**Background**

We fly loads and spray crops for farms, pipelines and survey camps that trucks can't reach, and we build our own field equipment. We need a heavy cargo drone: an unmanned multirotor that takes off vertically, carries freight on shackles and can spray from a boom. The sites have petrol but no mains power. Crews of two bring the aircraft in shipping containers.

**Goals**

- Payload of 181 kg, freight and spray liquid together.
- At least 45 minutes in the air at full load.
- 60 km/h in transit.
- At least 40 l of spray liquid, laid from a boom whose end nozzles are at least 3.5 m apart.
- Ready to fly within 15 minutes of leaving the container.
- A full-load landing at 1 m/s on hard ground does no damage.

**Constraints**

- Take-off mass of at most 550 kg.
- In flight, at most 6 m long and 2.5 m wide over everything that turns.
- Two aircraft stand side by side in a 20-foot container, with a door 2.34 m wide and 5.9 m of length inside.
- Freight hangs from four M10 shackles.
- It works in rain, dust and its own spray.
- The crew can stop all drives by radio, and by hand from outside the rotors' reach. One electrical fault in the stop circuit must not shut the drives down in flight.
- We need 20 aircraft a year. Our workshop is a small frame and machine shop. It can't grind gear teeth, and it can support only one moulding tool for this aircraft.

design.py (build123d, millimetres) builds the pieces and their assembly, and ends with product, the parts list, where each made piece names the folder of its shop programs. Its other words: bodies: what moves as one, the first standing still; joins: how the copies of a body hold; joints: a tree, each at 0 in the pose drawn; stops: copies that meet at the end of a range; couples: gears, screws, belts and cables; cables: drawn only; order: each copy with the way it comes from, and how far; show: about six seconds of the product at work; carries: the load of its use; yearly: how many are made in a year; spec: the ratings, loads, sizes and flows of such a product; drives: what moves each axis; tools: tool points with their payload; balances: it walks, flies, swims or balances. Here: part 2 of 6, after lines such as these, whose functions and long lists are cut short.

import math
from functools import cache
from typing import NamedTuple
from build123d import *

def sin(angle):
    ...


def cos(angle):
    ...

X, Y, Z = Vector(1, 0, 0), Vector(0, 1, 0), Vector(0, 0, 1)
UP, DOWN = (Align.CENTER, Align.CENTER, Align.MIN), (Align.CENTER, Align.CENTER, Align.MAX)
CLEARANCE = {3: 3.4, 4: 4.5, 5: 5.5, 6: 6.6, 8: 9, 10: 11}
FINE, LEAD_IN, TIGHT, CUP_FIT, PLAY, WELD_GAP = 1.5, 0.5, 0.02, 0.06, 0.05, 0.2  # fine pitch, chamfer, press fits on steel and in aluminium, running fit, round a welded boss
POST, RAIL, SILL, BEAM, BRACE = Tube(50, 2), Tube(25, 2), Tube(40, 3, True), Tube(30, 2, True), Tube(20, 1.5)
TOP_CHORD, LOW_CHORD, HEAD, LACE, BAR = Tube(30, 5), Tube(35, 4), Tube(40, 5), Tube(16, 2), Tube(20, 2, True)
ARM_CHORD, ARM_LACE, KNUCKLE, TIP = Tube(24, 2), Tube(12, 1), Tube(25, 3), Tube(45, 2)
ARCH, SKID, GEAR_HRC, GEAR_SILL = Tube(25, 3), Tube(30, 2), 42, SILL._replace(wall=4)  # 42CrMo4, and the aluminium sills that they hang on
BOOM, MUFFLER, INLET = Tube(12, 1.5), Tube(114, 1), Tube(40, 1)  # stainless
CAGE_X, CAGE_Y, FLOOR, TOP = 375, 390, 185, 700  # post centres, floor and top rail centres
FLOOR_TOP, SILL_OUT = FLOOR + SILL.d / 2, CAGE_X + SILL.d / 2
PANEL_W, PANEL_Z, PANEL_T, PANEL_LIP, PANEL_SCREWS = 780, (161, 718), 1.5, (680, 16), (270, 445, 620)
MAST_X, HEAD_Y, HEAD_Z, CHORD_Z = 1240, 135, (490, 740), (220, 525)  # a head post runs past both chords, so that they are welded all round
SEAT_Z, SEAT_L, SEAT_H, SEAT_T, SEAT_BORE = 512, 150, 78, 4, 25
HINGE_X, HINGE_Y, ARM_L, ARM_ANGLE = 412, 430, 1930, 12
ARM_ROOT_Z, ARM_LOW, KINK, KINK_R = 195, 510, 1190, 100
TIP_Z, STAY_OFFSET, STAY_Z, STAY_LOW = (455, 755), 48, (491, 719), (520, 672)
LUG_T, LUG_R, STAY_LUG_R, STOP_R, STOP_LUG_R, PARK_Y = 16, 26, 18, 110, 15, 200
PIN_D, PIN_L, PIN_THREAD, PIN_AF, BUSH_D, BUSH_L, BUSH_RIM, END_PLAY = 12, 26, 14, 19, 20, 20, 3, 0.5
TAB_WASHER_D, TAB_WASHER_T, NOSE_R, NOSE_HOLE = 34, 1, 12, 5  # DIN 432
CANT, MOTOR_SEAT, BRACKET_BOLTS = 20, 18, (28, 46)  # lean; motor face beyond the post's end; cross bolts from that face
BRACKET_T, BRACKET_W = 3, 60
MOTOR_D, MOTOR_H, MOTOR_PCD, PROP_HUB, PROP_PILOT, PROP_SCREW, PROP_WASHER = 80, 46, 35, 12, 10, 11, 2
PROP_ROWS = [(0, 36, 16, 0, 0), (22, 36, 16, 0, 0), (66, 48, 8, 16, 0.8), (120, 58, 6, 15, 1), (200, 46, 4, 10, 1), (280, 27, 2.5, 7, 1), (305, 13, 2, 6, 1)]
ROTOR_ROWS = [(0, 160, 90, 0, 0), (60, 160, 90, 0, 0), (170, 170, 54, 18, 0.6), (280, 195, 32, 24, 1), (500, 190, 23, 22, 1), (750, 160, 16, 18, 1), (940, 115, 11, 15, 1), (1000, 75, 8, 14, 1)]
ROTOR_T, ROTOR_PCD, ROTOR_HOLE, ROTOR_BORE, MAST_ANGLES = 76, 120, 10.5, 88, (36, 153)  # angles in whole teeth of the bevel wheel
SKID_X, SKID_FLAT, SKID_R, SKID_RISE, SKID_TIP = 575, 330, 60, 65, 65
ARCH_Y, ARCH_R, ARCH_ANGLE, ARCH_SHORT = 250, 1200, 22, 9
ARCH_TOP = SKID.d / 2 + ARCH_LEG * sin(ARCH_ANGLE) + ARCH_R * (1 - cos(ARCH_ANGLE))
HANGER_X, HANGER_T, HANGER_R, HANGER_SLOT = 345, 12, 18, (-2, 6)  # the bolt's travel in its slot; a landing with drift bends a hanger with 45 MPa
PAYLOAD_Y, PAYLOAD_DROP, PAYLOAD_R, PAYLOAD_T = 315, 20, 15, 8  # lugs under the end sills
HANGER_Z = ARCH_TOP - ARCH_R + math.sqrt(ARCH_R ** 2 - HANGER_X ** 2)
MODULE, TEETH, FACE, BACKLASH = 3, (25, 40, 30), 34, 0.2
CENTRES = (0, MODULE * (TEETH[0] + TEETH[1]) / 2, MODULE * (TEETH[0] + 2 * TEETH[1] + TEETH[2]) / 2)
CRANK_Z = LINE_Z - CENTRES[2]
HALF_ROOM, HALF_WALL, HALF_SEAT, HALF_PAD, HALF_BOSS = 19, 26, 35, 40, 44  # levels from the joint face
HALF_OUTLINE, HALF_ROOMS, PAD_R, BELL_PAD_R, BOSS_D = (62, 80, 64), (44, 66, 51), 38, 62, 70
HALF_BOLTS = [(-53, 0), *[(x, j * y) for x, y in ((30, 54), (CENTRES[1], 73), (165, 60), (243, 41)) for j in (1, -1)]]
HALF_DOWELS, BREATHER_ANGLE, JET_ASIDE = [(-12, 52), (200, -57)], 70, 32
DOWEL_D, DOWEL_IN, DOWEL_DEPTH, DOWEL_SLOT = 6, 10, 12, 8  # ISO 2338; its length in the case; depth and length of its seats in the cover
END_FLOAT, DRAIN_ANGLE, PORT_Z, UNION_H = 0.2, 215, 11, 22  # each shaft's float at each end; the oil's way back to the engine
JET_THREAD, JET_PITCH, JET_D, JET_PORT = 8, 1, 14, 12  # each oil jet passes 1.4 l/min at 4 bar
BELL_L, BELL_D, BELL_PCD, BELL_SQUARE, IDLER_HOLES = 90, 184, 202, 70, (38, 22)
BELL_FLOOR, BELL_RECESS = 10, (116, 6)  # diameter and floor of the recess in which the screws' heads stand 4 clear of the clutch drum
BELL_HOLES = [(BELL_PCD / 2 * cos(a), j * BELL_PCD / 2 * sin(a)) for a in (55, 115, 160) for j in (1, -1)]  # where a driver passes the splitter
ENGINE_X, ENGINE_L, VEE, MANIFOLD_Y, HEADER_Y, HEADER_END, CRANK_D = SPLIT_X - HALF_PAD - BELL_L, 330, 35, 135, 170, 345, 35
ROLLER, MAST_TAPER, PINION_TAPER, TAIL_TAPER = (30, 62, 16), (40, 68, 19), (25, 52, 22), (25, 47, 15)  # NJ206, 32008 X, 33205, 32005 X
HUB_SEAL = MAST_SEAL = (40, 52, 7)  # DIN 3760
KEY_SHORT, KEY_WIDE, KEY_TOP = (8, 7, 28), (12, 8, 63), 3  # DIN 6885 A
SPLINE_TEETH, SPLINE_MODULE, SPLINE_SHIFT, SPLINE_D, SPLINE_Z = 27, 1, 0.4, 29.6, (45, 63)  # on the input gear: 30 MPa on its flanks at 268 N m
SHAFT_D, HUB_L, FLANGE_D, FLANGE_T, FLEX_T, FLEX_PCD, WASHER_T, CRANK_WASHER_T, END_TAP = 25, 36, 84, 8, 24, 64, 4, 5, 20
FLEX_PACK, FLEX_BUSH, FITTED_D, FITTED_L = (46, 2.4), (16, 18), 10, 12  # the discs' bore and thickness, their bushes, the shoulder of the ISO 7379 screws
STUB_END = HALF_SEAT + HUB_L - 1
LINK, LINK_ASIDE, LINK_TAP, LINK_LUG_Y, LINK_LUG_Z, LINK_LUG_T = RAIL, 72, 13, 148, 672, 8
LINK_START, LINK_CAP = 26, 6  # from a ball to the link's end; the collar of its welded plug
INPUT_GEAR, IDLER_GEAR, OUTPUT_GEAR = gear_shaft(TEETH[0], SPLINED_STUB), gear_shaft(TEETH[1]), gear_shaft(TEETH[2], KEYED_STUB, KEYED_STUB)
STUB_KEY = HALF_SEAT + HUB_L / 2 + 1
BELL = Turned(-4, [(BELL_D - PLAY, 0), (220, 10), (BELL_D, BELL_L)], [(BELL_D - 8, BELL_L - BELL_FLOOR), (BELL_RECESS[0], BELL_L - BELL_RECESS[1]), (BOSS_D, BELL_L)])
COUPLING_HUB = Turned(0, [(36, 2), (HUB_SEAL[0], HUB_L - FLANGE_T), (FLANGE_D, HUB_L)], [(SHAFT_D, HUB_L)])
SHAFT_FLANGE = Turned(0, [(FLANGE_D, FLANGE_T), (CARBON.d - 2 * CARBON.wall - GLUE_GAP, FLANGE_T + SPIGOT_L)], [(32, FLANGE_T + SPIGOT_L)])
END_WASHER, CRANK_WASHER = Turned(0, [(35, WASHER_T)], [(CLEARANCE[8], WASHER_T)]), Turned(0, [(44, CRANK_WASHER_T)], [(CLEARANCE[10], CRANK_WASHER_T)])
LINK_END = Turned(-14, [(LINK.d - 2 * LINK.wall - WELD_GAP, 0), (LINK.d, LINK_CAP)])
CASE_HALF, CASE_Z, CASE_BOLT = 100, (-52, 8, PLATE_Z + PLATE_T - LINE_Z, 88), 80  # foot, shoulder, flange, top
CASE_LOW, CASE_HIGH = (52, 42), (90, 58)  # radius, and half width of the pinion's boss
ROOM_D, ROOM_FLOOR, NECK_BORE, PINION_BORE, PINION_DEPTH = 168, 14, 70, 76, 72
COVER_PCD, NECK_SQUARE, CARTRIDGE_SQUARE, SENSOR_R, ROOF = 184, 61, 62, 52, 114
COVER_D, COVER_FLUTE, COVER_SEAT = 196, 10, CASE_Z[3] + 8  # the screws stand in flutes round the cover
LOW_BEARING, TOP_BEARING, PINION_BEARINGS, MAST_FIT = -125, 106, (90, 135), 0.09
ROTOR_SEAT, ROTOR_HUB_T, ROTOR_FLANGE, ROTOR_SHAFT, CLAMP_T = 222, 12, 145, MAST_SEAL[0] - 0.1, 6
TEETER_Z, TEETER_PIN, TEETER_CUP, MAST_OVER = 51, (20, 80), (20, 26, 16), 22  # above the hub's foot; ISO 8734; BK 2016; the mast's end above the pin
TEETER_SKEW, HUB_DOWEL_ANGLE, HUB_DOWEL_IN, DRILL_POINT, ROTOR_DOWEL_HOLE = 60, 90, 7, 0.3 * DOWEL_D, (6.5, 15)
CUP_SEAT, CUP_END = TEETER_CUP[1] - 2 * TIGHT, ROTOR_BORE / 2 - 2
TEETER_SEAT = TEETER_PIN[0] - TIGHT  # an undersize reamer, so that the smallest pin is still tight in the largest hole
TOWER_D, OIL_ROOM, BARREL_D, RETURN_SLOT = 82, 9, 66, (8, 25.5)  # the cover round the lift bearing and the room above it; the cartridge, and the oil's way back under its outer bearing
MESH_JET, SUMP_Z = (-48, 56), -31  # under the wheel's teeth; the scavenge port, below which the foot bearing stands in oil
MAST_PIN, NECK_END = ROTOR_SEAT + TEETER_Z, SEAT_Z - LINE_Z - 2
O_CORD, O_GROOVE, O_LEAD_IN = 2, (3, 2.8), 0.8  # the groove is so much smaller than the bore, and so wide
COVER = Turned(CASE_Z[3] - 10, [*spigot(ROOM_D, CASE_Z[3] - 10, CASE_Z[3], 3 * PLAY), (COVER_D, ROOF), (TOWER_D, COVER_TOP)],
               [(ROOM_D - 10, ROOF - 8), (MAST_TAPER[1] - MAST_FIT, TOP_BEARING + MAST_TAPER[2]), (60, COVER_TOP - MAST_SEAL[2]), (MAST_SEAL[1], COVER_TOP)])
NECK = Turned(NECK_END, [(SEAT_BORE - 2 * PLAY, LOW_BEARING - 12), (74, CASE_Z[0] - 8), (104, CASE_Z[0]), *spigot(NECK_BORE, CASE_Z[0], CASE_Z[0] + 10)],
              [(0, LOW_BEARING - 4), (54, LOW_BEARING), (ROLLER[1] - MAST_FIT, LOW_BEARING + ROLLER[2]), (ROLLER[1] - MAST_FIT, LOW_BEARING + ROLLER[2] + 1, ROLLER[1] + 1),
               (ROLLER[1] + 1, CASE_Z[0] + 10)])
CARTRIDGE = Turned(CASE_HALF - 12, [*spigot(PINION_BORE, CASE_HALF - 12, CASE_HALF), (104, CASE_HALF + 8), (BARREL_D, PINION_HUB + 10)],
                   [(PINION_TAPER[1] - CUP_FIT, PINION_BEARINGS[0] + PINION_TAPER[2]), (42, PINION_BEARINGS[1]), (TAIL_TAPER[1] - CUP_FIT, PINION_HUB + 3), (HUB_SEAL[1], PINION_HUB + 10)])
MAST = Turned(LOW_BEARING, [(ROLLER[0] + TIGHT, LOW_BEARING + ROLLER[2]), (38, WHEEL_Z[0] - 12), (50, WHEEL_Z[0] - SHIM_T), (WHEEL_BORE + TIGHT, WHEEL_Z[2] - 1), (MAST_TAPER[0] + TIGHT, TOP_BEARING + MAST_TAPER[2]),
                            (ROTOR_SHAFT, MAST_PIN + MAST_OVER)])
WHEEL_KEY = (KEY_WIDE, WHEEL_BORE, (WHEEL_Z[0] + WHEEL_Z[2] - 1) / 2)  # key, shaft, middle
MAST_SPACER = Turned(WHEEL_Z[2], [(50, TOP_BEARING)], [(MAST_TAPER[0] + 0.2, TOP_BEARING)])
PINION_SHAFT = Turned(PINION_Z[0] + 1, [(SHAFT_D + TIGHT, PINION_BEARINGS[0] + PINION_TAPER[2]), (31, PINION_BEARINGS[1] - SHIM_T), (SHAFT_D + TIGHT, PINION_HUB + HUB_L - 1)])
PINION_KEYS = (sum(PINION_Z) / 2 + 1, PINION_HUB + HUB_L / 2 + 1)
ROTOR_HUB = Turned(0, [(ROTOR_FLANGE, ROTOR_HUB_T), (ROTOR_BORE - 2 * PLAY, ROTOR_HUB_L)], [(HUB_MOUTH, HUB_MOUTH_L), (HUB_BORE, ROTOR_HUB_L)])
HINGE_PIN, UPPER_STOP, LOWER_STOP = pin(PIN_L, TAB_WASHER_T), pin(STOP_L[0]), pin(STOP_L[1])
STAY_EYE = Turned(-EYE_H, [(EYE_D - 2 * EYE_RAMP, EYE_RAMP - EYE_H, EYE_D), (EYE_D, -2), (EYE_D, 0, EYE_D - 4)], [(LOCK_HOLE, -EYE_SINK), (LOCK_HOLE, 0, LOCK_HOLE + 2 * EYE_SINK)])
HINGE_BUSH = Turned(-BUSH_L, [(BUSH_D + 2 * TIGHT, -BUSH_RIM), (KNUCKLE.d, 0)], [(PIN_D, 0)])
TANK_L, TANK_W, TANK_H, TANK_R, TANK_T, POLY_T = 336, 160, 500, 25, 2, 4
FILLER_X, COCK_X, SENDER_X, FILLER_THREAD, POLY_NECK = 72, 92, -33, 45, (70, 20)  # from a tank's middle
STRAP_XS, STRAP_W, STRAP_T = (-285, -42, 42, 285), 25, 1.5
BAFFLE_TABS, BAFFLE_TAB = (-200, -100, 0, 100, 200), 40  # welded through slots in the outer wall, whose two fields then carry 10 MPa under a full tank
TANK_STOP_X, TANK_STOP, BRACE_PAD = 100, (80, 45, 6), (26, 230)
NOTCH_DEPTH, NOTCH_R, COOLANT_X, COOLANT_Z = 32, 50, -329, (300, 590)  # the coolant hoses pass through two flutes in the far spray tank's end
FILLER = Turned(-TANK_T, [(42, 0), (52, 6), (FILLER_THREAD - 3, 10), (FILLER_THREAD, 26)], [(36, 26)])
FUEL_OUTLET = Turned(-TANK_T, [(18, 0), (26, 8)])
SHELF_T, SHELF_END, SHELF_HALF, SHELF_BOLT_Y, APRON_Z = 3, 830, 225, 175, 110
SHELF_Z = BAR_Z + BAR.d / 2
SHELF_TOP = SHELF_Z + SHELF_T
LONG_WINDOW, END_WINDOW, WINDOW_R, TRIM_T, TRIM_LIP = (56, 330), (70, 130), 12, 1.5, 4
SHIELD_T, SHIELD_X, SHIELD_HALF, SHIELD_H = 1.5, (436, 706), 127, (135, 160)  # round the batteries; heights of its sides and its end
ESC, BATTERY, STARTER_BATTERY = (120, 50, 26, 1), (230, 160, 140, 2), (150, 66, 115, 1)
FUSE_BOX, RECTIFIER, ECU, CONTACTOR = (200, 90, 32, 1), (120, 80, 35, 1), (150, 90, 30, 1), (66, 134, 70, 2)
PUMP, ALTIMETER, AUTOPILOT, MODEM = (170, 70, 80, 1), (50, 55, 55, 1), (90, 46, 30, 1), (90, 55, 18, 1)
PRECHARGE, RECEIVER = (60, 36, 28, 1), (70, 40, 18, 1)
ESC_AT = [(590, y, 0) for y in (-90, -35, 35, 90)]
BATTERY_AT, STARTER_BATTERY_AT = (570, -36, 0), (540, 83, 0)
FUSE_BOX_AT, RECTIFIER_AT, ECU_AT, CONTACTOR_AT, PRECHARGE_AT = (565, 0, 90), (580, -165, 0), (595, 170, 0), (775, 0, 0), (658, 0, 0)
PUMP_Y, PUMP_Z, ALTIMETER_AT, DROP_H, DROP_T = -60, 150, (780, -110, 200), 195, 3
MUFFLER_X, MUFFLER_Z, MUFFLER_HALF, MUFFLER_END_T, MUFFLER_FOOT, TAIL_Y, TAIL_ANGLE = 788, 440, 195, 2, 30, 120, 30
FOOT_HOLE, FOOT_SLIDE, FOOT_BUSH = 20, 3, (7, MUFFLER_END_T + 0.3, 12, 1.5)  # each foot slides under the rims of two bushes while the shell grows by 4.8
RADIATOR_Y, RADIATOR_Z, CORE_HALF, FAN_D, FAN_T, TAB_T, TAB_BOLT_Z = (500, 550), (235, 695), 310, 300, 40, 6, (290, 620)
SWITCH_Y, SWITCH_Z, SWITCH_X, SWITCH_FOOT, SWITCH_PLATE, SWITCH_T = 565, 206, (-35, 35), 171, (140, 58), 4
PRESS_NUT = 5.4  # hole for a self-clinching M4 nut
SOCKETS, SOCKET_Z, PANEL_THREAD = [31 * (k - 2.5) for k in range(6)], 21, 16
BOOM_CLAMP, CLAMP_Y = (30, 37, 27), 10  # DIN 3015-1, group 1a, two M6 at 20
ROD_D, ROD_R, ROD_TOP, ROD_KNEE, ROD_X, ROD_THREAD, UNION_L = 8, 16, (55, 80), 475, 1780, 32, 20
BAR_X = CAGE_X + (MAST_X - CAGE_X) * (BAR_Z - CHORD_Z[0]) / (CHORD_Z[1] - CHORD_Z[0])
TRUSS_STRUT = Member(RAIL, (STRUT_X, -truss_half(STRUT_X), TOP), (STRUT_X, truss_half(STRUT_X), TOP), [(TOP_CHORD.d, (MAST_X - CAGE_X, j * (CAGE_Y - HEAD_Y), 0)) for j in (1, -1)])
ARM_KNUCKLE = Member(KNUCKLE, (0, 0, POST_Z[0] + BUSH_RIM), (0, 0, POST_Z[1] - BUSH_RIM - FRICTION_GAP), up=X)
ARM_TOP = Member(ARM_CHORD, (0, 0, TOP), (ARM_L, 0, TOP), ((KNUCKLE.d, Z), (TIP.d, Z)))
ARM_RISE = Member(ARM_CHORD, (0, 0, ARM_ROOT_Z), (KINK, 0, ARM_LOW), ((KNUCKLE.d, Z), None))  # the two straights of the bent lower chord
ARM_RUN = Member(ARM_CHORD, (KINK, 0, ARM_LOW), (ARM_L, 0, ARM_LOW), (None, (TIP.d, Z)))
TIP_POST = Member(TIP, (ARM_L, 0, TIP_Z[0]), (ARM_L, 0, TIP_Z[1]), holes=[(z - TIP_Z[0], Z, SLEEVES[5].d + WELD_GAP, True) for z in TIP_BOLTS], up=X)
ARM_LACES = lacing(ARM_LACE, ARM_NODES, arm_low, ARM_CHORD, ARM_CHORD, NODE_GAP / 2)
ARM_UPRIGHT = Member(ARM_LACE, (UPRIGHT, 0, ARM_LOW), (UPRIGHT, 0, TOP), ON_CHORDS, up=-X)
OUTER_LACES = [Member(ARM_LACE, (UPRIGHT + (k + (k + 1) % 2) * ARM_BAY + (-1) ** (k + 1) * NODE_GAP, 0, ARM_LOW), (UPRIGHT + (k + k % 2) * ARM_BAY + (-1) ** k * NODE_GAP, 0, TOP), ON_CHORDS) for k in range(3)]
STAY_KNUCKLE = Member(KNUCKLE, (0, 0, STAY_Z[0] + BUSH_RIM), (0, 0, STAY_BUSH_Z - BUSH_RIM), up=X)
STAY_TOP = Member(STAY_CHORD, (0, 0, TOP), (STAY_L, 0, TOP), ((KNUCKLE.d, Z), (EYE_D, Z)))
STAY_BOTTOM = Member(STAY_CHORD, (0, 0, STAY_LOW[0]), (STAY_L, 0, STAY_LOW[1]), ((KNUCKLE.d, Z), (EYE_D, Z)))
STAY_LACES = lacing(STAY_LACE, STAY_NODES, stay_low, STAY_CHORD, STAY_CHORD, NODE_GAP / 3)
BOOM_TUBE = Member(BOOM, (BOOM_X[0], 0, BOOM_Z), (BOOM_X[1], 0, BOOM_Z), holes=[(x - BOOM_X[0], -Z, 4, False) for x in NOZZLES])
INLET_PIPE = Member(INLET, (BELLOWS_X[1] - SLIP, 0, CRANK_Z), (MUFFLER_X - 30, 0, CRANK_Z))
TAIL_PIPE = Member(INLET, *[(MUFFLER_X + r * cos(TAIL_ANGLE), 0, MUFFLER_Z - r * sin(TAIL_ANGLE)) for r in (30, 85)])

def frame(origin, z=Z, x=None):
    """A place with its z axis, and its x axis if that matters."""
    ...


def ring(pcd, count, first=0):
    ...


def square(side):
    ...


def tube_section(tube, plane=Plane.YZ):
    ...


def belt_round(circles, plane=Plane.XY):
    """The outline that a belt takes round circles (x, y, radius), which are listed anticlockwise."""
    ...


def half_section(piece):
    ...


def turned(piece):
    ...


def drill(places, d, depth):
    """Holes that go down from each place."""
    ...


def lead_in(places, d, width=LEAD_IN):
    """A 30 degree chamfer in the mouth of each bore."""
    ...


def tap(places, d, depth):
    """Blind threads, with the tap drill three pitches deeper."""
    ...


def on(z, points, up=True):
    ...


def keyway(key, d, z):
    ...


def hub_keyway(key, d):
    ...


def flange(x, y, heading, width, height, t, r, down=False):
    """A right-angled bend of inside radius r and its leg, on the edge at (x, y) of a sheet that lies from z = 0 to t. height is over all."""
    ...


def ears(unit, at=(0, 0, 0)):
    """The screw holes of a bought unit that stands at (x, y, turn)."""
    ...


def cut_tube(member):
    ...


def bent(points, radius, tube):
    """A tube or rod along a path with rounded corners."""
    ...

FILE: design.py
def make_mast_seat():
    """Ties the two head posts together; its reamed hole pilots the gearbox's neck and takes its side load."""
    radius = 1.5 * SEAT_T
    flat = HEAD_Y - HEAD.d / 2 - SEAT_T - radius
    with BuildPart() as part:
        Box(SEAT_L, 2 * flat, SEAT_T, align=UP)
        for j in (1, -1):
            flange(0, j * flat, j * 90, SEAT_L, SEAT_H, SEAT_T, radius)
        drill(on(SEAT_T, [(0, 0)]), SEAT_BORE, SEAT_T)
        drill(on(SEAT_T, [(ROD_TOP[0], j * ROD_TOP[1]) for j in (1, -1)]), CLEARANCE[ROD_D], SEAT_T)
    return part.part


def make_hanger():
    """Two of these hold an arch under an end sill; the slot lets the arch flatten."""
    inner, under, middle = CAGE_X - SILL.d / 2, FLOOR - SILL.d / 2, HANGER_X + sum(HANGER_SLOT) / 2
    with BuildPart() as part:
        with BuildSketch():
            add(belt_round([(middle, HANGER_Z, HANGER_R), (SILL_OUT - 3, under, 0), (inner, FLOOR_TOP - 3, 0), (middle - HANGER_R + 6, FLOOR_TOP - 9, 6)]))
            with Locations((CAGE_X, FLOOR)):
                Rectangle(SILL.d, SILL.d, mode=Mode.SUBTRACT)
            with Locations((middle, HANGER_Z)):
                SlotCenterToCenter(HANGER_SLOT[1] - HANGER_SLOT[0], CLEARANCE[8], mode=Mode.SUBTRACT)
        extrude(amount=HANGER_T)
    return part.part


def make_payload_lug():
    """Stands across the underside of an end sill; the hole at the origin takes an M10 shackle."""
    half = SILL.d / 2 - 3
    with BuildPart() as part:
        extrude(belt_round([(0, 0, PAYLOAD_R), (half, PAYLOAD_DROP, 0), (-half, PAYLOAD_DROP, 0)]), amount=PAYLOAD_T)
        drill(on(PAYLOAD_T, [(0, 0)]), CLEARANCE[10], PAYLOAD_T)
    return part.part


def make_link_lug():
    """Hangs under the right truss strut; the link's bolt is at the origin."""
    rise, half = TOP - LINK_LUG_Z, TRUSS_STRUT.tube.d / 2 + 4
    with BuildPart() as part:
        with BuildSketch():
            add(belt_round([(0, 0, 13), (half, rise - 2, 0), (-half, rise - 2, 0)]))
            with Locations((0, rise)):
                Circle(TRUSS_STRUT.tube.d / 2, mode=Mode.SUBTRACT)
        extrude(amount=LINK_LUG_T)
        drill(on(LINK_LUG_T, [(0, 0)]), 8, LINK_LUG_T)
    return part.part


def make_tank_stop():
    """Stands on a side sill; the straps draw a tank against it and the side rail."""
    length, height, t = TANK_STOP
    with BuildPart() as part:
        extrude(belt_round([(-length / 2, 0, 0), (length / 2, 0, 0), (length / 2 - 20, height - 8, 8), (20 - length / 2, height - 8, 8)]), amount=t)
    return part.part


def make_radiator_tab():
    """Stands out from a far corner post; the radiator's bolt is at the origin."""
    root = CAGE_Y + POST.d / 2 - sum(RADIATOR_Y) / 2
    with BuildPart() as part:
        extrude(belt_round([(root, -30, 0), (0, 0, 14), (root, 30, 0)]), amount=TAB_T)
        drill(on(TAB_T, [(0, 0)]), CLEARANCE[8], TAB_T)
    return part.part


def make_switch_plate():
    """Stands out from the far sill under the radiator, with the stop button and the master switch in its upright."""
    (width, height), radius = SWITCH_PLATE, 1.5 * SWITCH_T
    flat = SWITCH_Y - CAGE_Y - SILL.d / 2 - SWITCH_T - radius
    with BuildPart() as part:
        Box(width, flat, SWITCH_T, align=(Align.CENTER, Align.MIN, Align.MIN))
        flange(0, flat, 90, width, height, SWITCH_T, radius)
        drill([frame((x, flat + radius + SWITCH_T, SWITCH_Z - SWITCH_FOOT), Y) for x in SWITCH_X], PANEL_THREAD + 0.5, SWITCH_T)
        with Locations(*[(x, 0) for x in STRAP_XS[1:3]]):
            Box(STRAP_W + 4, 10, SWITCH_T, align=UP, mode=Mode.SUBTRACT)  # for the tank straps
    return part.part


def make_panel():
    """The grey side panel, outer face down, with a lip along the top and the bottom."""
    radius, middle = PANEL_T, sum(PANEL_Z) / 2
    flat = (PANEL_Z[1] - PANEL_Z[0]) / 2 - PANEL_T - radius
    with BuildPart() as part:
        with BuildSketch():
            RectangleRounded(PANEL_W, 2 * flat - 12, 6)
            Rectangle(PANEL_LIP[0], 2 * flat)
        extrude(amount=PANEL_T)
        for j in (1, -1):
            flange(0, j * flat, j * 90, *PANEL_LIP, PANEL_T, radius)
        drill(on(PANEL_T, [(i * CAGE_X, z - middle) for i in (1, -1) for z in PANEL_SCREWS]), 6, PANEL_T)
    return part.part


# ---------------------------------------------------------------- Landing gear
ARCH_PATH = [(-SKID_X + ARCH_SHORT * cos(ARCH_ANGLE), 0, SKID.d / 2 + ARCH_SHORT * sin(ARCH_ANGLE)), (0, 0, ARCH_TOP - ARCH_R + ARCH_R / cos(ARCH_ANGLE))]
ARCH_PATH += [(-ARCH_PATH[0][0], 0, ARCH_PATH[0][2])]
SKID_KNEE = SKID_FLAT + SKID_R * math.tan(math.radians(SKID_RISE / 2))
SKID_LEG = SKID_KNEE - SKID_FLAT + SKID_TIP
SKID_PATH = [(0, -SKID_KNEE - SKID_LEG * cos(SKID_RISE), SKID_LEG * sin(SKID_RISE)), (0, -SKID_KNEE, 0)]
SKID_PATH += [(x, -y, z) for x, y, z in reversed(SKID_PATH)]


def make_arch():
    with BuildPart() as part:
        add(bent(ARCH_PATH, ARCH_R, ARCH))
        for x, z, d in ((SKID_X, SKID.d / 2, SKID.d), (HANGER_X, HANGER_Z, CLEARANCE[8])):
            drill([frame((i * x, ARCH.d, z), Y) for i in (1, -1)], d, 2 * ARCH.d)
    return part.part


def make_skid():
    return bent(SKID_PATH, SKID_R, SKID)


# ---------------------------------------------------------------- Arms and stays
def make_arm_top_chord():
    return cut_tube(ARM_TOP)


def make_tip_post():
    return cut_tube(TIP_POST)


def make_arm_upright():
    return cut_tube(ARM_UPRIGHT)


def make_outer_lace():
    return cut_tube(OUTER_LACES[0])


def make_arm_lace_a():
    return cut_tube(ARM_LACES[0])


def make_arm_lace_b():
    return cut_tube(ARM_LACES[1])


def make_arm_lace_c():
    return cut_tube(ARM_LACES[2])


def make_arm_lace_d():
    return cut_tube(ARM_LACES[3])


def make_arm_lace_e():
    return cut_tube(ARM_LACES[4])


def make_stay_top_chord():
    return cut_tube(STAY_TOP)


def make_stay_lower_chord():
    return cut_tube(STAY_BOTTOM)


def make_stay_lace_a():
    return cut_tube(STAY_LACES[0])


def make_stay_lace_b():
    return cut_tube(STAY_LACES[1])


def make_stay_lace_c():
    return cut_tube(STAY_LACES[2])


def make_stay_lace_d():
    return cut_tube(STAY_LACES[3])


def make_stay_lace_e():
    return cut_tube(STAY_LACES[4])


def make_stay_lace_f():
    return cut_tube(STAY_LACES[5])


def make_stay_lace_g():
    return cut_tube(STAY_LACES[6])


def knuckle(member):
    """A hinge tube, reamed at both ends for its bushes."""
    with BuildPart() as part:
        add(cut_tube(member))
        drill([frame((0, 0, 0), -X), frame((member.length, 0, 0), X)], BUSH_D, BUSH_L + 2)
    return part.part


def make_arm_knuckle():
    return knuckle(ARM_KNUCKLE)


def make_stay_knuckle():
    return knuckle(STAY_KNUCKLE)


ARM_PATH = [tuple(ARM_RISE.plane.from_local_coords((ARM_RISE.sawn[0], 0, 0))), ARM_RUN.a, (KINK + ARM_RUN.sawn[1], 0, ARM_LOW)]


def make_arm_lower_chord():
    with BuildPart() as part:
        add(bent(ARM_PATH, KINK_R, ARM_CHORD))
        drill(on(TOP, [(0, 0)]), KNUCKLE.d, TOP)
        drill(on(TOP, [(ARM_L, 0)]), TIP.d, TOP)
    return part.part


def make_stay_eye():
    return turned(STAY_EYE)


def make_stay_lug():
    """Welded to the tip post, whose axis is at -x; the stay's hinge pin is at the origin."""
    with BuildPart() as part:
        with BuildSketch():
            Circle(STAY_LUG_R)
            Rectangle(STAY_OFFSET - 16, 2 * STAY_LUG_R, align=(Align.MAX, Align.CENTER))
            with Locations((-STAY_OFFSET, 0)):
                Circle(TIP.d / 2, mode=Mode.SUBTRACT)
            Circle(PIN_THREAD / 2, mode=Mode.SUBTRACT)
        extrude(amount=LUG_T)
        drill(on(LUG_T, [(-NOSE_R, 0)]), NOSE_HOLE, LUG_T)
    return part.part


def hexagon_pin(piece):
    with BuildPart() as part:
        revolve(half_section(piece), Axis.Z)
        with BuildSketch(Plane.XY.offset(piece.start)):
            RegularPolygon(PIN_AF / 2, 6, major_radius=False)
        extrude(amount=2 * -piece.start, mode=Mode.INTERSECT)
    return part.part


def make_hinge_pin():
    """Its plain end runs in the bush; a tab washer locks its head."""
    return hexagon_pin(HINGE_PIN)


def make_arm_stop():
    return hexagon_pin(UPPER_STOP)


def make_lower_arm_stop():
    return hexagon_pin(LOWER_STOP)


def make_hinge_bush():
    return turned(HINGE_BUSH)


def make_motor_bracket():
    """The motor bolts under the web; the cheeks straddle the tip post, which leans toward +y by the cant."""
    flat, half = TIP.d / 2 - BRACKET_T, BRACKET_W / 2
    bolts = [(s * sin(CANT), s * cos(CANT)) for s in BRACKET_BOLTS]
    with BuildPart() as part:
        Box(2 * flat, BRACKET_W, BRACKET_T, align=UP)
        for i in (1, -1):
            flange(i * flat, 0, 90 - i * 90, BRACKET_W, BRACKET_W, BRACKET_T, BRACKET_T)
        cheek = belt_round([(-half, -1, 0), (half, -1, 0), (half, 20, 0), (*bolts[1], 10), (-half, 20, 0)], Plane.YZ)
        extrude(cheek, amount=TIP.d, both=True, mode=Mode.INTERSECT)
        drill([frame((TIP.d, y, z), X) for y, z in bolts], CLEARANCE[5], 2 * TIP.d)
        drill(on(BRACKET_T, ring(MOTOR_PCD, 4, 45)), CLEARANCE[4], BRACKET_T)  # the motor's base: four M4 on 35
    return part.part


def make_propeller_washer():
    with BuildPart() as part:
        Cylinder(17, PROP_WASHER, align=UP)
        drill(on(PROP_WASHER, ring(2 * PROP_SCREW, 2)), CLEARANCE[4], PROP_WASHER)
    return part.part


# ---------------------------------------------------------------- Rotors and propellers
def blade_row(rows, r):
    """The row at radius r, on curves through the given rows that never overshoot them."""
    rates = [[(v - u) / (b[0] - a[0]) for u, v in zip(a, b)] for a, b in zip(rows, rows[1:])]
    slopes = [rates[0], *([2 * p * q / (p + q) if p * q > 0 else 0 for p, q in zip(a, b)] for a, b in zip(rates, rates[1:])), rates[-1]]
    k = max(k for k in range(len(rates)) if rows[k][0] <= r)
    h = rows[k + 1][0] - rows[k][0]
    t = (r - rows[k][0]) / h
    return [(1 + 2 * t) * (1 - t) ** 2 * a + t * (1 - t) ** 2 * h * p + t * t * (3 - 2 * t) * b + t * t * (t - 1) * h * q for a, b, p, q in zip(rows[k], rows[k + 1], slopes[k], slopes[k + 1])]


def blade_section(rows, x, hand):
    """A full oval at the hub that turns into a cambered aerofoil; hand 1 lifts when it turns anticlockwise."""
    _, chord, thickness, twist, foil = blade_row(rows, x)
    points = []
    for a in range(0, 361, 18):
        full = 1 + 0.15 * (1 - foil) * sin(2 * a) ** 2
        u, v = chord / 2 * cos(a) * full, thickness / 2 * sin(a) * full * (1 - foil * (0.1 - 0.45 * cos(a))) + foil * 0.03 * chord * (sin(a) ** 2 - 0.5)
        points.append(Vector(x, hand * (u * cos(twist) - v * sin(twist)), u * sin(twist) + v * cos(twist)))
    ways = [(points[1] - points[19]) / 2, (points[11] - points[9]) / 2]
    return Wire([Edge.make_spline(points[k:k + 11], ways[::way], parameters=list(range(11)), scale=False) for k, way in ((0, 1), (10, -1))])


def blades(rows, hand, stations=40):
    """One blade lofted from the middle of the hub to the tip, and its copy half a turn on."""
    blade = Solid.make_loft([blade_section(rows, rows[-1][0] * k / stations, hand) for k in range(stations + 1)])
    with BuildPart() as part:
        with PolarLocations(0, 2):
            add(blade)
    return part.part


def make_lift_rotor(hand):
    """Bought, 2 m carbon aircraft propeller of fixed pitch, with a flat hub for six M10 and two dowels on 120. Its bore shuts in the teeter bearings."""
    with BuildPart() as part:
        add(blades(ROTOR_ROWS, hand))
        drill([frame(Z * way * ROTOR_T, Z * way) for way in (1, -1)], 400, ROTOR_T / 2)
        drill(on(ROTOR_T, [(0, 0)]), ROTOR_BORE, 2 * ROTOR_T)
        drill(on(ROTOR_T, ring(ROTOR_PCD, 6)), ROTOR_HOLE, 2 * ROTOR_T)
        drill(on(-ROTOR_T / 2, ring(ROTOR_PCD, 2, HUB_DOWEL_ANGLE - hand * TEETER_SKEW), up=False), *ROTOR_DOWEL_HOLE)
    return part.part


def make_propeller(hand):
    """Bought, 24 x 8 in carbon; only its hub is faced flat."""
    with BuildPart() as part:
        add(blades(PROP_ROWS, hand, 14))
        drill([frame(Z * way * (PROP_HUB / 2 + 10), Z * way) for way in (1, -1)], MOTOR_D + 4, 10)
        drill(on(PROP_HUB, [(0, 0)]), PROP_PILOT, 2 * PROP_HUB)
        drill(on(PROP_HUB, ring(2 * PROP_SCREW, 2)), CLEARANCE[4], 2 * PROP_HUB)
    return part.part


def make_rotor_hub():
    """A sleeve in the rotor's bore, with the teeter axis along y; its mouth meets the buffer on the mast."""
    with BuildPart() as part:
        revolve(half_section(ROTOR_HUB), Axis.Z)
        drill([frame((0, ROTOR_BORE / 2, TEETER_Z), Y)], CUP_SEAT, ROTOR_BORE)
        drill(on(ROTOR_HUB_T, ring(ROTOR_PCD, 6)), ROTOR_HOLE, ROTOR_HUB_T)  # propeller flange: six M10 on 120, spigot 88
        dowels = ring(ROTOR_PCD, 2, HUB_DOWEL_ANGLE)
        drill(on(ROTOR_HUB_T, dowels), DOWEL_D, HUB_DOWEL_IN)
        with Locations(*on(ROTOR_HUB_T - HUB_DOWEL_IN, dowels)):
            Cone(0, DOWEL_D / 2, DRILL_POINT, align=DOWN, mode=Mode.SUBTRACT)
    return part.part


def make_clamp_plate():
    with BuildPart() as part:
        Cylinder(ROTOR_FLANGE / 2, CLAMP_T, align=UP)
        drill(on(CLAMP_T, ring(ROTOR_PCD, 6)), CLEARANCE[10], CLAMP_T)
    return part.part


# ---------------------------------------------------------------- Splitter and drive line
def flank(pitch_r, half, radii):
    """Points (radius, angle from the tooth's middle) of a 20 degree involute flank; half is half the tooth's thickness on the pitch circle."""
    base = pitch_r * cos(20)
    involute = lambda r: math.tan(a := math.acos(min(base / r, 1))) - a
    return [(r, math.degrees(half / pitch_r + involute(pitch_r) - involute(r))) for r in radii]


def spur_outline(teeth, module=MODULE, shift=0, backlash=BACKLASH):
    """A hobbed spur gear with a tooth on +x; each flank is the arc through three points of its involute."""
    pitch_r = module * teeth / 2
    root, tip = pitch_r + (shift - 1.25) * module, pitch_r + (shift + 1) * module
    form = max(pitch_r * cos(20) + 0.2, root + 0.35 * module)
    side = flank(pitch_r, (module * (math.pi / 2 + 2 * shift * sin(20) / cos(20)) - backlash) / 2, (form, (form + tip) / 2, tip))
    foot = (root, min(side[0][1] + math.degrees(0.35 * module / root), 170 / teeth))
    heel = (root + 0.1 * module, side[0][1] + math.degrees(0.3 * (form - root) / root))
    half = [(root, 180 / teeth), foot, heel, *side]
    tooth = [(r, -a) for r, a in half] + [(tip, 0)] + half[:0:-1]
    points = [(r * cos(a + 360 * k / teeth), r * sin(a + 360 * k / teeth)) for k in range(teeth) for r, a in tooth]
    points = points[1:] + points[:2]
    return Face(Wire([Edge.make_three_point_arc(*points[k:k + 3]) for k in range(0, len(points) - 1, 2)]))


def spur_gear(shaft, teeth):
    # The hob leaves stock on the flanks. After hardening a gear shop grinds them to ISO grade 5, for 22 m/s
    with BuildPart() as part:
        revolve(half_section(shaft._replace(outside=[step for step in shaft.outside if step[1] != FACE / 2])), Axis.Z)
        extrude(Pos(0, 0, -FACE / 2) * spur_outline(teeth), amount=FACE, dir=Z)
    return part.part


def make_input_gear():
    with BuildPart() as part:
        add(spur_gear(INPUT_GEAR, TEETH[0]))
        with BuildSketch(Plane.XY.offset(-SPLINE_Z[1])):
            Circle(SPLINE_D)
            add(spur_outline(SPLINE_TEETH, SPLINE_MODULE, SPLINE_SHIFT, 0), mode=Mode.SUBTRACT)
        extrude(amount=SPLINE_Z[1] - SPLINE_Z[0], mode=Mode.SUBTRACT)
        tap([frame(-Z * SPLINE_Z[1], -Z)], 8, END_TAP)
    return part.part


def make_idler_gear():
    with BuildPart() as part:
        add(spur_gear(IDLER_GEAR, TEETH[1]))
        drill(on(FACE / 2, ring(2 * IDLER_HOLES[0], 6)), IDLER_HOLES[1], FACE)
    return part.part


def make_output_gear():
    with BuildPart() as part:
        add(spur_gear(OUTPUT_GEAR, TEETH[2]))
        for way in (1, -1):
            keyway(KEY_SHORT, SHAFT_D, way * STUB_KEY)
        tap([frame(Z * way * STUB_END, Z * way) for way in (1, -1)], 8, END_TAP)
    return part.part


def half_outline():
    circles = [(x, 0, r) for x, r in zip(CENTRES, HALF_OUTLINE)]
    return belt_round(circles + [circles[1]])


def half_pad(input_r):
    return belt_round([(0, 0, input_r), (CENTRES[2], 0, PAD_R)])


def splitter_half(input_r, open_shafts):
    """The joint face is z = 0. Each shaft has a bearing seat; those that come through have a boss for a seal."""
    through = [(CENTRES[k], 0) for k in open_shafts]
    with BuildPart() as part:
        extrude(half_outline(), amount=HALF_WALL)
        extrude(half_pad(input_r), amount=HALF_PAD)
        with Locations(*through):
            Cylinder((BOSS_D - PLAY) / 2, HALF_BOSS, align=UP)
        for x, room in zip(CENTRES, HALF_ROOMS):
            for d, depth in ((2 * room, HALF_ROOM), (ROLLER[1] - CUP_FIT, HALF_SEAT + END_FLOAT), (HUB_SEAL[1], HALF_SEAT + 1)):
                drill(on(0, [(x, 0)], up=False), d, depth)
        drill(on(HALF_BOSS, through), HUB_SEAL[1], HALF_BOSS)
        lead_in(on(HALF_ROOM, [(x, 0) for x in CENTRES], up=False), ROLLER[1] - CUP_FIT)
        lead_in(on(HALF_BOSS, through), HUB_SEAL[1])
    return part.part


def make_splitter_case():
    with BuildPart() as part:
        add(splitter_half(BELL_PAD_R, (0, 2)))
        tap(on(0, HALF_BOLTS, up=False), 6, 16)
        drill(on(0, [(x, -y) for x, y in HALF_DOWELS], up=False), DOWEL_D, DOWEL_IN)
        tap(on(HALF_PAD, square(BELL_SQUARE)), 8, 17)
    return part.part


def rim_port(k, angle, aside=0):
    """A port in the cover's rim, square to its outline round gear k."""
    out = Vector(cos(angle), sin(angle))
    return frame(Vector(CENTRES[k], 0, PORT_Z) + out * HALF_OUTLINE[k] + out.cross(Z) * aside, out)


DRAIN, VENT = rim_port(0, DRAIN_ANGLE), rim_port(2, BREATHER_ANGLE)
SPLITTER_JETS = [rim_port(1, turn + math.degrees(math.acos((HALF_OUTLINE[1] - HALF_OUTLINE[k]) / abs(CENTRES[k] - CENTRES[1]))), JET_ASIDE) for k, turn in ((0, 180), (2, 0))]
RIM_PORTS = [(DRAIN, 12, FINE, 20), (VENT, 12, FINE, 15), *[(place, JET_THREAD, JET_PITCH, 26) for place in SPLITTER_JETS]]  # place, thread, pitch, depth
FLANK_ANGLE = math.degrees(math.acos((HALF_OUTLINE[1] - HALF_OUTLINE[2]) / (CENTRES[2] - CENTRES[1])))
LINK_SEATS = [rim_port(1, j * FLANK_ANGLE, j * LINK_ASIDE) for j in (1, -1)]


def dowel_slot():
    """The first dowel centres the cover. The second only clocks it, in a slot that points at the first."""
    (x0, y0), (x1, y1) = HALF_DOWELS
    with BuildSketch() as slot:
        with Locations((x1, y1)):
            SlotOverall(DOWEL_SLOT, DOWEL_D, rotation=math.degrees(math.atan2(y1 - y0, x1 - x0)))
    return slot.sketch

def make_splitter_cover():
    """Two jets spray engine oil on the idler just before it meets each neighbour; the oil is scavenged from under the input gear and carries off the heat."""
    with BuildPart() as part:
        add(splitter_half(PAD_R, (2,)))
        drill(on(HALF_WALL, HALF_BOLTS), CLEARANCE[6], HALF_WALL)
        drill(on(0, HALF_DOWELS[:1], up=False), DOWEL_D, DOWEL_DEPTH)
        extrude(dowel_slot(), amount=DOWEL_DEPTH, mode=Mode.SUBTRACT)
        for place, d, _, depth in RIM_PORTS:
            drill([place], d, depth)
        tap(LINK_SEATS, 8, LINK_TAP)
    return part.part


def make_clutch_bell():
    with BuildPart() as part:
        revolve(half_section(BELL), Axis.Z)
        drill(on(10, BELL_HOLES), CLEARANCE[8], 10)
        drill(on(BELL_L, square(BELL_SQUARE)), CLEARANCE[8], BELL_RECESS[1])
    return part.part


def make_coupling_hub():
    with BuildPart() as part:
        revolve(half_section(COUPLING_HUB), Axis.Z)
        hub_keyway(KEY_SHORT, SHAFT_D)
        drill(on(HUB_L, ring(FLEX_PCD, 3)), FITTED_D, FLANGE_T)
    return part.part


def make_shaft_flange():
    """Three fitted screws centre it. Both flanges are bonded into their tube at the length measured on the frame, and the shaft is then balanced."""
    with BuildPart() as part:
        revolve(half_section(SHAFT_FLANGE), Axis.Z)
        drill(on(FLANGE_T, ring(FLEX_PCD, 3, 60)), FITTED_D, FLANGE_T)
    return part.part


def make_engine_link():
    return cut_tube(ENGINE_LINK)


def make_link_end():
    with BuildPart() as part:
        revolve(half_section(LINK_END), Axis.Z)
        drill(on(LINK_CAP, [(0, 0)]), 8, LINK_CAP - LINK_END.start)  # M8 for the rod end
    return part.part


def make_end_washer():
    return turned(END_WASHER)


def make_crank_washer():
    return turned(CRANK_WASHER)


# ---------------------------------------------------------------- Mast gearbox
def case_level(radius, half, reach=CASE_HALF):
    """A round wall with the boss for the pinion cartridge."""
    with BuildSketch() as level:
        Circle(radius)
        Rectangle(reach, 2 * half, align=(Align.MAX, Align.CENTER))
        fillet([v for v in level.vertices() if -CASE_HALF + 1 < v.X < 0], 12)
    return level.sketch


def case_flange():
    with BuildSketch() as outline:
        RectangleRounded(2 * CASE_HALF, 2 * CASE_HALF, CASE_HALF - CASE_BOLT)
    return outline.sketch


# Engine oil is jetted at the wheel's teeth, above the lift bearing and between the pinion's bearings, and scavenged back to the engine's cooler.
CASE_JET, SUMP = frame((*MESH_JET, CASE_Z[1]), -Z), frame((0, CASE_LOW[0], SUMP_Z), Y)
COVER_JET = frame((0, TOWER_D / 2, TOP_BEARING + MAST_TAPER[2] + OIL_ROOM / 2), Y)
CARTRIDGE_JET = frame((-BARREL_D / 2, 0, (sum(PINION_BEARINGS) + PINION_TAPER[2]) / 2), -X)
BOX_PORTS = {"Gear case": [(CASE_JET, JET_THREAD, JET_PITCH, 6), (SUMP, 12, FINE, 19)], "Gear cover": [(COVER_JET, JET_THREAD, JET_PITCH, 12)], "Pinion cartridge": [(CARTRIDGE_JET, JET_THREAD, JET_PITCH, 13)]}


def oil_ports(name):
    for place, d, _, depth in BOX_PORTS[name]:
        drill([place], d, depth)


def make_gear_case():
    foot, shoulder, seat, top = CASE_Z
    with BuildPart() as part:
        for outline, z0, z1 in ((case_level(*CASE_LOW), foot, shoulder), (case_level(*CASE_HIGH), shoulder, seat), (case_flange(), seat, top)):
            extrude(Pos(0, 0, z0) * outline, amount=z1 - z0)
        drill(on(top, [(0, 0)]), ROOM_D, top - ROOM_FLOOR)
        drill(on(top, [(0, 0)]), NECK_BORE, top - foot)
        drill([frame((-CASE_HALF, 0, 0), -X)], PINION_BORE, PINION_DEPTH)
        for mouth, d in ((frame(Z * top), ROOM_D), (frame(Z * foot, -Z), NECK_BORE), (frame(X * -CASE_HALF, -X), PINION_BORE)):
            lead_in([mouth], d, O_LEAD_IN)
        oil_ports("Gear case")
        drill(on(top, square(2 * CASE_BOLT)), CLEARANCE[10], top - seat)
        tap(on(top, ring(COVER_PCD, 8, 22.5)), 5, 10)
        tap(on(foot, square(NECK_SQUARE), up=False), 6, 14)
        tap([frame((-CASE_HALF, y, z), -X) for y, z in square(CARTRIDGE_SQUARE)], 6, 14)
    return part.part


def make_gear_cover():
    with BuildPart() as part:
        revolve(half_section(COVER), Axis.Z)
        with BuildSketch(Plane.XY.offset(COVER_SEAT)):
            with PolarLocations(COVER_PCD / 2 + COVER_FLUTE / 2, 8, 22.5):
                SlotCenterToCenter(COVER_FLUTE, COVER_FLUTE)
        extrude(amount=ROOF - COVER_SEAT, mode=Mode.SUBTRACT)
        drill(on(COVER_SEAT, ring(COVER_PCD, 8, 22.5)), CLEARANCE[5], COVER_SEAT - CASE_Z[3])
        drill(on(ROOF, ring(2 * SENSOR_R, 2)), 12, 8)  # M12 x 1.5 for speed sensor and breather
        oil_ports("Gear cover")
    return part.part


def make_gear_neck():
    with BuildPart() as part:
        revolve(half_section(NECK), Axis.Z)
        drill(on(CASE_Z[0], square(NECK_SQUARE)), CLEARANCE[6], 8)
        drill(on(NECK_END, [(0, 0)], up=False), 12, LOW_BEARING - NECK_END)  # M12 x 1.5 for the drain plug
    return part.part


def make_pinion_cartridge():
    """Its +x side, with the return slot, is down in the aircraft."""
    with BuildPart() as part:
        revolve(half_section(CARTRIDGE), Axis.Z)
        Box(RETURN_SLOT[1], RETURN_SLOT[0], 400, align=(Align.MIN, Align.CENTER, Align.CENTER), mode=Mode.SUBTRACT)
        oil_ports("Pinion cartridge")
        drill(on(CASE_HALF + 8, square(CARTRIDGE_SQUARE)), CLEARANCE[6], 8)
    return part.part


def make_pinion_shaft():
    with BuildPart() as part:
        revolve(half_section(PINION_SHAFT), Axis.Z)
        for z in PINION_KEYS:
            keyway(KEY_SHORT, SHAFT_D, z)
        tap([frame(Z * PINION_SHAFT.start, -Z), frame(Z * PINION_SHAFT.outside[-1][1])], 8, END_TAP)
    return part.part


def make_mast():
    with BuildPart() as part:
        revolve(half_section(MAST), Axis.Z)
        keyway(*WHEEL_KEY)
        drill([frame((0, ROTOR_SHAFT / 2, MAST_PIN), Y)], TEETER_SEAT, ROTOR_SHAFT)
    return part.part


def make_mast_spacer():
    """Faced to length at assembly, for 0.05 of end float in the cold mast."""
    return turned(MAST_SPACER)


# ---------------------------------------------------------------- Tanks, exhaust, shelves, avionics
def make_fuel_tank_shell():
    """Inner wall, bottom and top in one fold, lying on the inner wall; y is up in the aircraft."""
    flat = TANK_H / 2 - TANK_R
    with BuildPart() as part:
        Box(TANK_L, 2 * flat, TANK_T, align=UP)
        for j in (1, -1):
            flange(0, j * flat, j * 90, TANK_L, TANK_W - TANK_T, TANK_T, TANK_R - TANK_T)
        for x, j, boss in ((FILLER_X, 1, FILLER), (SENDER_X, 1, FUEL_OUTLET), (COCK_X, -1, FUEL_OUTLET)):
            drill([frame((x, j * TANK_H / 2, TANK_W / 2), Y * j)], boss.outside[0][0] + 0.4, TANK_T)
    return part.part


def make_fuel_tank_wall():
    with BuildPart() as part:
        Box(TANK_L, TANK_H, TANK_T, align=UP)
        with Locations(*[(0, y) for y in BAFFLE_TABS]):
            Box(TANK_T + 2 * WELD_GAP, BAFFLE_TAB + 2 * WELD_GAP, TANK_T, align=UP, mode=Mode.SUBTRACT)
    return part.part


def tank_inside():
    half, r = TANK_H / 2 - TANK_T, TANK_R - TANK_T
    return belt_round([(TANK_R, -half + r, r), (TANK_W - TANK_T, -half, 0), (TANK_W - TANK_T, half, 0), (TANK_R, half - r, r)])


def make_fuel_tank_end():
    with BuildPart() as part:
        extrude(tank_inside(), amount=TANK_T)
    return part.part


def make_fuel_baffle():
    with BuildPart() as part:
        extrude(tank_inside(), amount=TANK_T)
        with Locations(*[(TANK_W - TANK_T, y) for y in BAFFLE_TABS]):
            Box(2 * TANK_T, BAFFLE_TAB, TANK_T, align=UP)
        drill(on(TANK_T, [(TANK_W / 2, y) for y in (-120, 0, 120)]), 80, TANK_T)
        drill(on(TANK_T, [(TANK_W / 2, j * (TANK_H / 2 - TANK_T)) for j in (1, -1)]), 50, TANK_T)
    return part.part


def make_filler_neck():
    return turned(FILLER)


def make_fuel_outlet():
    with BuildPart() as part:
        revolve(half_section(FUEL_OUTLET), Axis.Z)
        drill(on(FUEL_OUTLET.outside[-1][1], [(0, 0)]), 12, 20)  # M12 x 1.5 for the cock, and on top of the tank for the level sender
    return part.part


@cache
def spray_tank_body(wall):
    """The tank's outside, or with a wall its inside: a rounded box with stiffening flutes and a neck."""
    with BuildPart() as part:
        Box(TANK_L - 2 * wall, TANK_W - 2 * wall, TANK_H - 2 * wall)
        fillet(part.edges(), TANK_R - wall)
        with Locations(*[(0, j * (TANK_W / 2 + 50), 0) for j in (1, -1)]):
            Cylinder(60 + wall, 2 * TANK_H, mode=Mode.SUBTRACT)
        with Locations(*[frame((NOTCH_DEPTH - NOTCH_R - TANK_L / 2, 0, z - FLOOR_TOP - TANK_H / 2), Y) for z in COOLANT_Z]):
            Cylinder(NOTCH_R + wall, 2 * TANK_W, mode=Mode.SUBTRACT)
        fillet(part.edges(Select.NEW), 12 - wall)
        with Locations((FILLER_X, 0, 0)):
            Cylinder(POLY_NECK[0] / 2 - wall, TANK_H / 2 + POLY_NECK[1] - wall, align=UP)
        fillet([e for e in part.edges().filter_by(GeomType.CIRCLE) if e.is_closed and e.center().Z < TANK_H / 2 + 1], 5 + wall)
    return part.part


def make_spray_tank():
    with BuildPart() as part:
        add(spray_tank_body(0))
        add(spray_tank_body(POLY_T), mode=Mode.SUBTRACT)
        drill(on(TANK_H / 2 + POLY_NECK[1], [(FILLER_X, 0)]), 50, 2 * POLY_T)
        drill(on(-TANK_H / 2, [(0, 0)], up=False), 20, 2 * POLY_T)
    return part.part


def make_silencer_shell():
    with BuildPart() as part:
        extrude(tube_section(MUFFLER, Plane.XZ), amount=MUFFLER_HALF, both=True)
        for mouth in SILENCER_MOUTHS:
            drill([frame(*mouth)], INLET.d + 0.4, MUFFLER.d / 2)
    return part.part


SILENCER_MOUTHS = [(Vector(-MUFFLER.d / 2 - 5, j * HEADER_Y, CRANK_Z - MUFFLER_Z), -X) for j in (1, -1)]
SILENCER_MOUTHS += [(Vector(cos(TAIL_ANGLE), 0, -sin(TAIL_ANGLE)) * (MUFFLER.d / 2 + 5) + Y * j * TAIL_Y, Vector(cos(TAIL_ANGLE), 0, -sin(TAIL_ANGLE))) for j in (1, -1)]


def make_silencer_end():
    """Closes the shell and stands on the shelf; y is up in the aircraft."""
    t = MUFFLER_END_T
    flat = MUFFLER_Z - SHELF_TOP - 2 * t
    with BuildPart() as part:
        extrude(belt_round([(0, 0, MUFFLER.d / 2 + 1), (-25, -flat + 12, 0), (25, -flat + 12, 0)]), amount=t)
        Box(50, flat, t, align=(Align.CENTER, Align.MAX, Align.MIN))
        flange(0, -flat, -90, 50, MUFFLER_FOOT, t, t)
        with BuildSketch(Plane.XZ.offset(flat)):
            with Locations(*[(x, FOOT_HOLE - FOOT_SLIDE / 2) for x in (-14, 14)]):
                SlotCenterToCenter(FOOT_SLIDE, FOOT_BUSH[0] + 0.4, rotation=90)
        extrude(amount=2 * t, mode=Mode.SUBTRACT)
    return part.part


def make_silencer_bush():
    """The screw clamps it to the shelf, and its rim leaves the silencer's foot free to slide."""
    d, length, rim, t = FOOT_BUSH
    with BuildPart() as part:
        Cylinder(d / 2, length, align=UP)
        with Locations((0, 0, length)):
            Cylinder(rim / 2, t, align=UP)
        drill(on(length + t, [(0, 0)]), CLEARANCE[4], length + t)
    return part.part


def make_inlet_pipe():
    return cut_tube(INLET_PIPE)


def make_tail_pipe():
    return cut_tube(TAIL_PIPE)


def make_boom_tube():
    return cut_tube(BOOM_TUBE)


ESC_HOLES = [p for at in ESC_AT for p in ears(ESC, at)]
DROP_HOLES = [(ALTIMETER_AT[0] - 23, ALTIMETER_AT[1] + v) for v in (-12, 12)]
FOOT_HOLES = [(MUFFLER_X + x, j * (MUFFLER_HALF + FOOT_HOLE)) for j in (1, -1) for x in (-14, 14)]
BATTERY_HOLES = ears(BATTERY, BATTERY_AT) + ears(STARTER_BATTERY, STARTER_BATTERY_AT)
POWER_HOLES = ears(FUSE_BOX, FUSE_BOX_AT) + ears(RECTIFIER, RECTIFIER_AT) + ears(ECU, ECU_AT) + ears(CONTACTOR, CONTACTOR_AT) + ears(PRECHARGE, PRECHARGE_AT)
PUMP_HOLES = [y for _, y in ears(PUMP, (0, PUMP_Y, 90))]


def shelf(nuts, *windows):
    """A deck on the shelf bar with an apron that bolts to the end sill. The units screw into press nuts; windows (size, places) pass the cables."""
    start, face = SILL_OUT + 2 * SHELF_T, SILL_OUT + SHELF_T
    with BuildPart() as part:
        with BuildSketch() as deck:
            with Locations((start, 0)):
                Rectangle(SHELF_END - start, 2 * SHELF_HALF, align=(Align.MIN, Align.CENTER))
            fillet(deck.vertices().group_by(Axis.X)[-1], 8)
            for size, places in windows:
                with Locations(*places):
                    RectangleRounded(*size, WINDOW_R, mode=Mode.SUBTRACT)
        extrude(amount=SHELF_T)
        flange(start, 0, 180, 2 * SHELF_HALF, SHELF_TOP - APRON_Z, SHELF_T, SHELF_T, down=True)
        with BuildSketch(Plane.YZ.offset(SILL_OUT)):
            with Locations((0, FLOOR_TOP - SHELF_Z)):
                RectangleRounded(2 * SHELF_HALF - 70, SHELF_Z - FLOOR_TOP - 25, 15, align=(Align.CENTER, Align.MIN))
        extrude(amount=SHELF_T, mode=Mode.SUBTRACT)
        drill([frame((face, j * SHELF_BOLT_Y, FLOOR - SHELF_Z), X) for j in (1, -1)], CLEARANCE[6], SHELF_T)
        drill([frame((face, y, PUMP_Z - SHELF_Z), X) for y in PUMP_HOLES], PRESS_NUT, SHELF_T)
        drill(on(SHELF_T, [(BAR_X, j * y) for y in (CLAMP_Y, SHELF_BOLT_Y) for j in (1, -1)]), CLEARANCE[6], SHELF_T)
        drill(on(SHELF_T, nuts), PRESS_NUT, SHELF_T)
    return part.part


def make_battery_shelf():
    return shelf(ESC_HOLES + BATTERY_HOLES + FOOT_HOLES + DROP_HOLES)


def make_heat_shield():
    """A bright tray between the batteries and the exhaust, clamped under their ears. Its top and its end toward the cage are open, so the downwash runs through."""
    start, end, half = SHIELD_X[0], SHIELD_X[1] - 2 * SHIELD_T, SHIELD_HALF - 2 * SHIELD_T
    with BuildPart() as part:
        with Locations((start, 0)):
            Box(end - start, 2 * half, SHIELD_T, align=(Align.MIN, Align.CENTER, Align.MIN))
        for j in (1, -1):
            flange((start + end) / 2, j * half, j * 90, end - start, SHIELD_H[0], SHIELD_T, SHIELD_T)
        flange(end, 0, 0, 2 * half, SHIELD_H[1], SHIELD_T, SHIELD_T)
        drill(on(SHIELD_T, BATTERY_HOLES), CLEARANCE[4], SHIELD_T)
        drill(on(SHIELD_T, ESC_HOLES), 10, SHIELD_T)
    return part.part
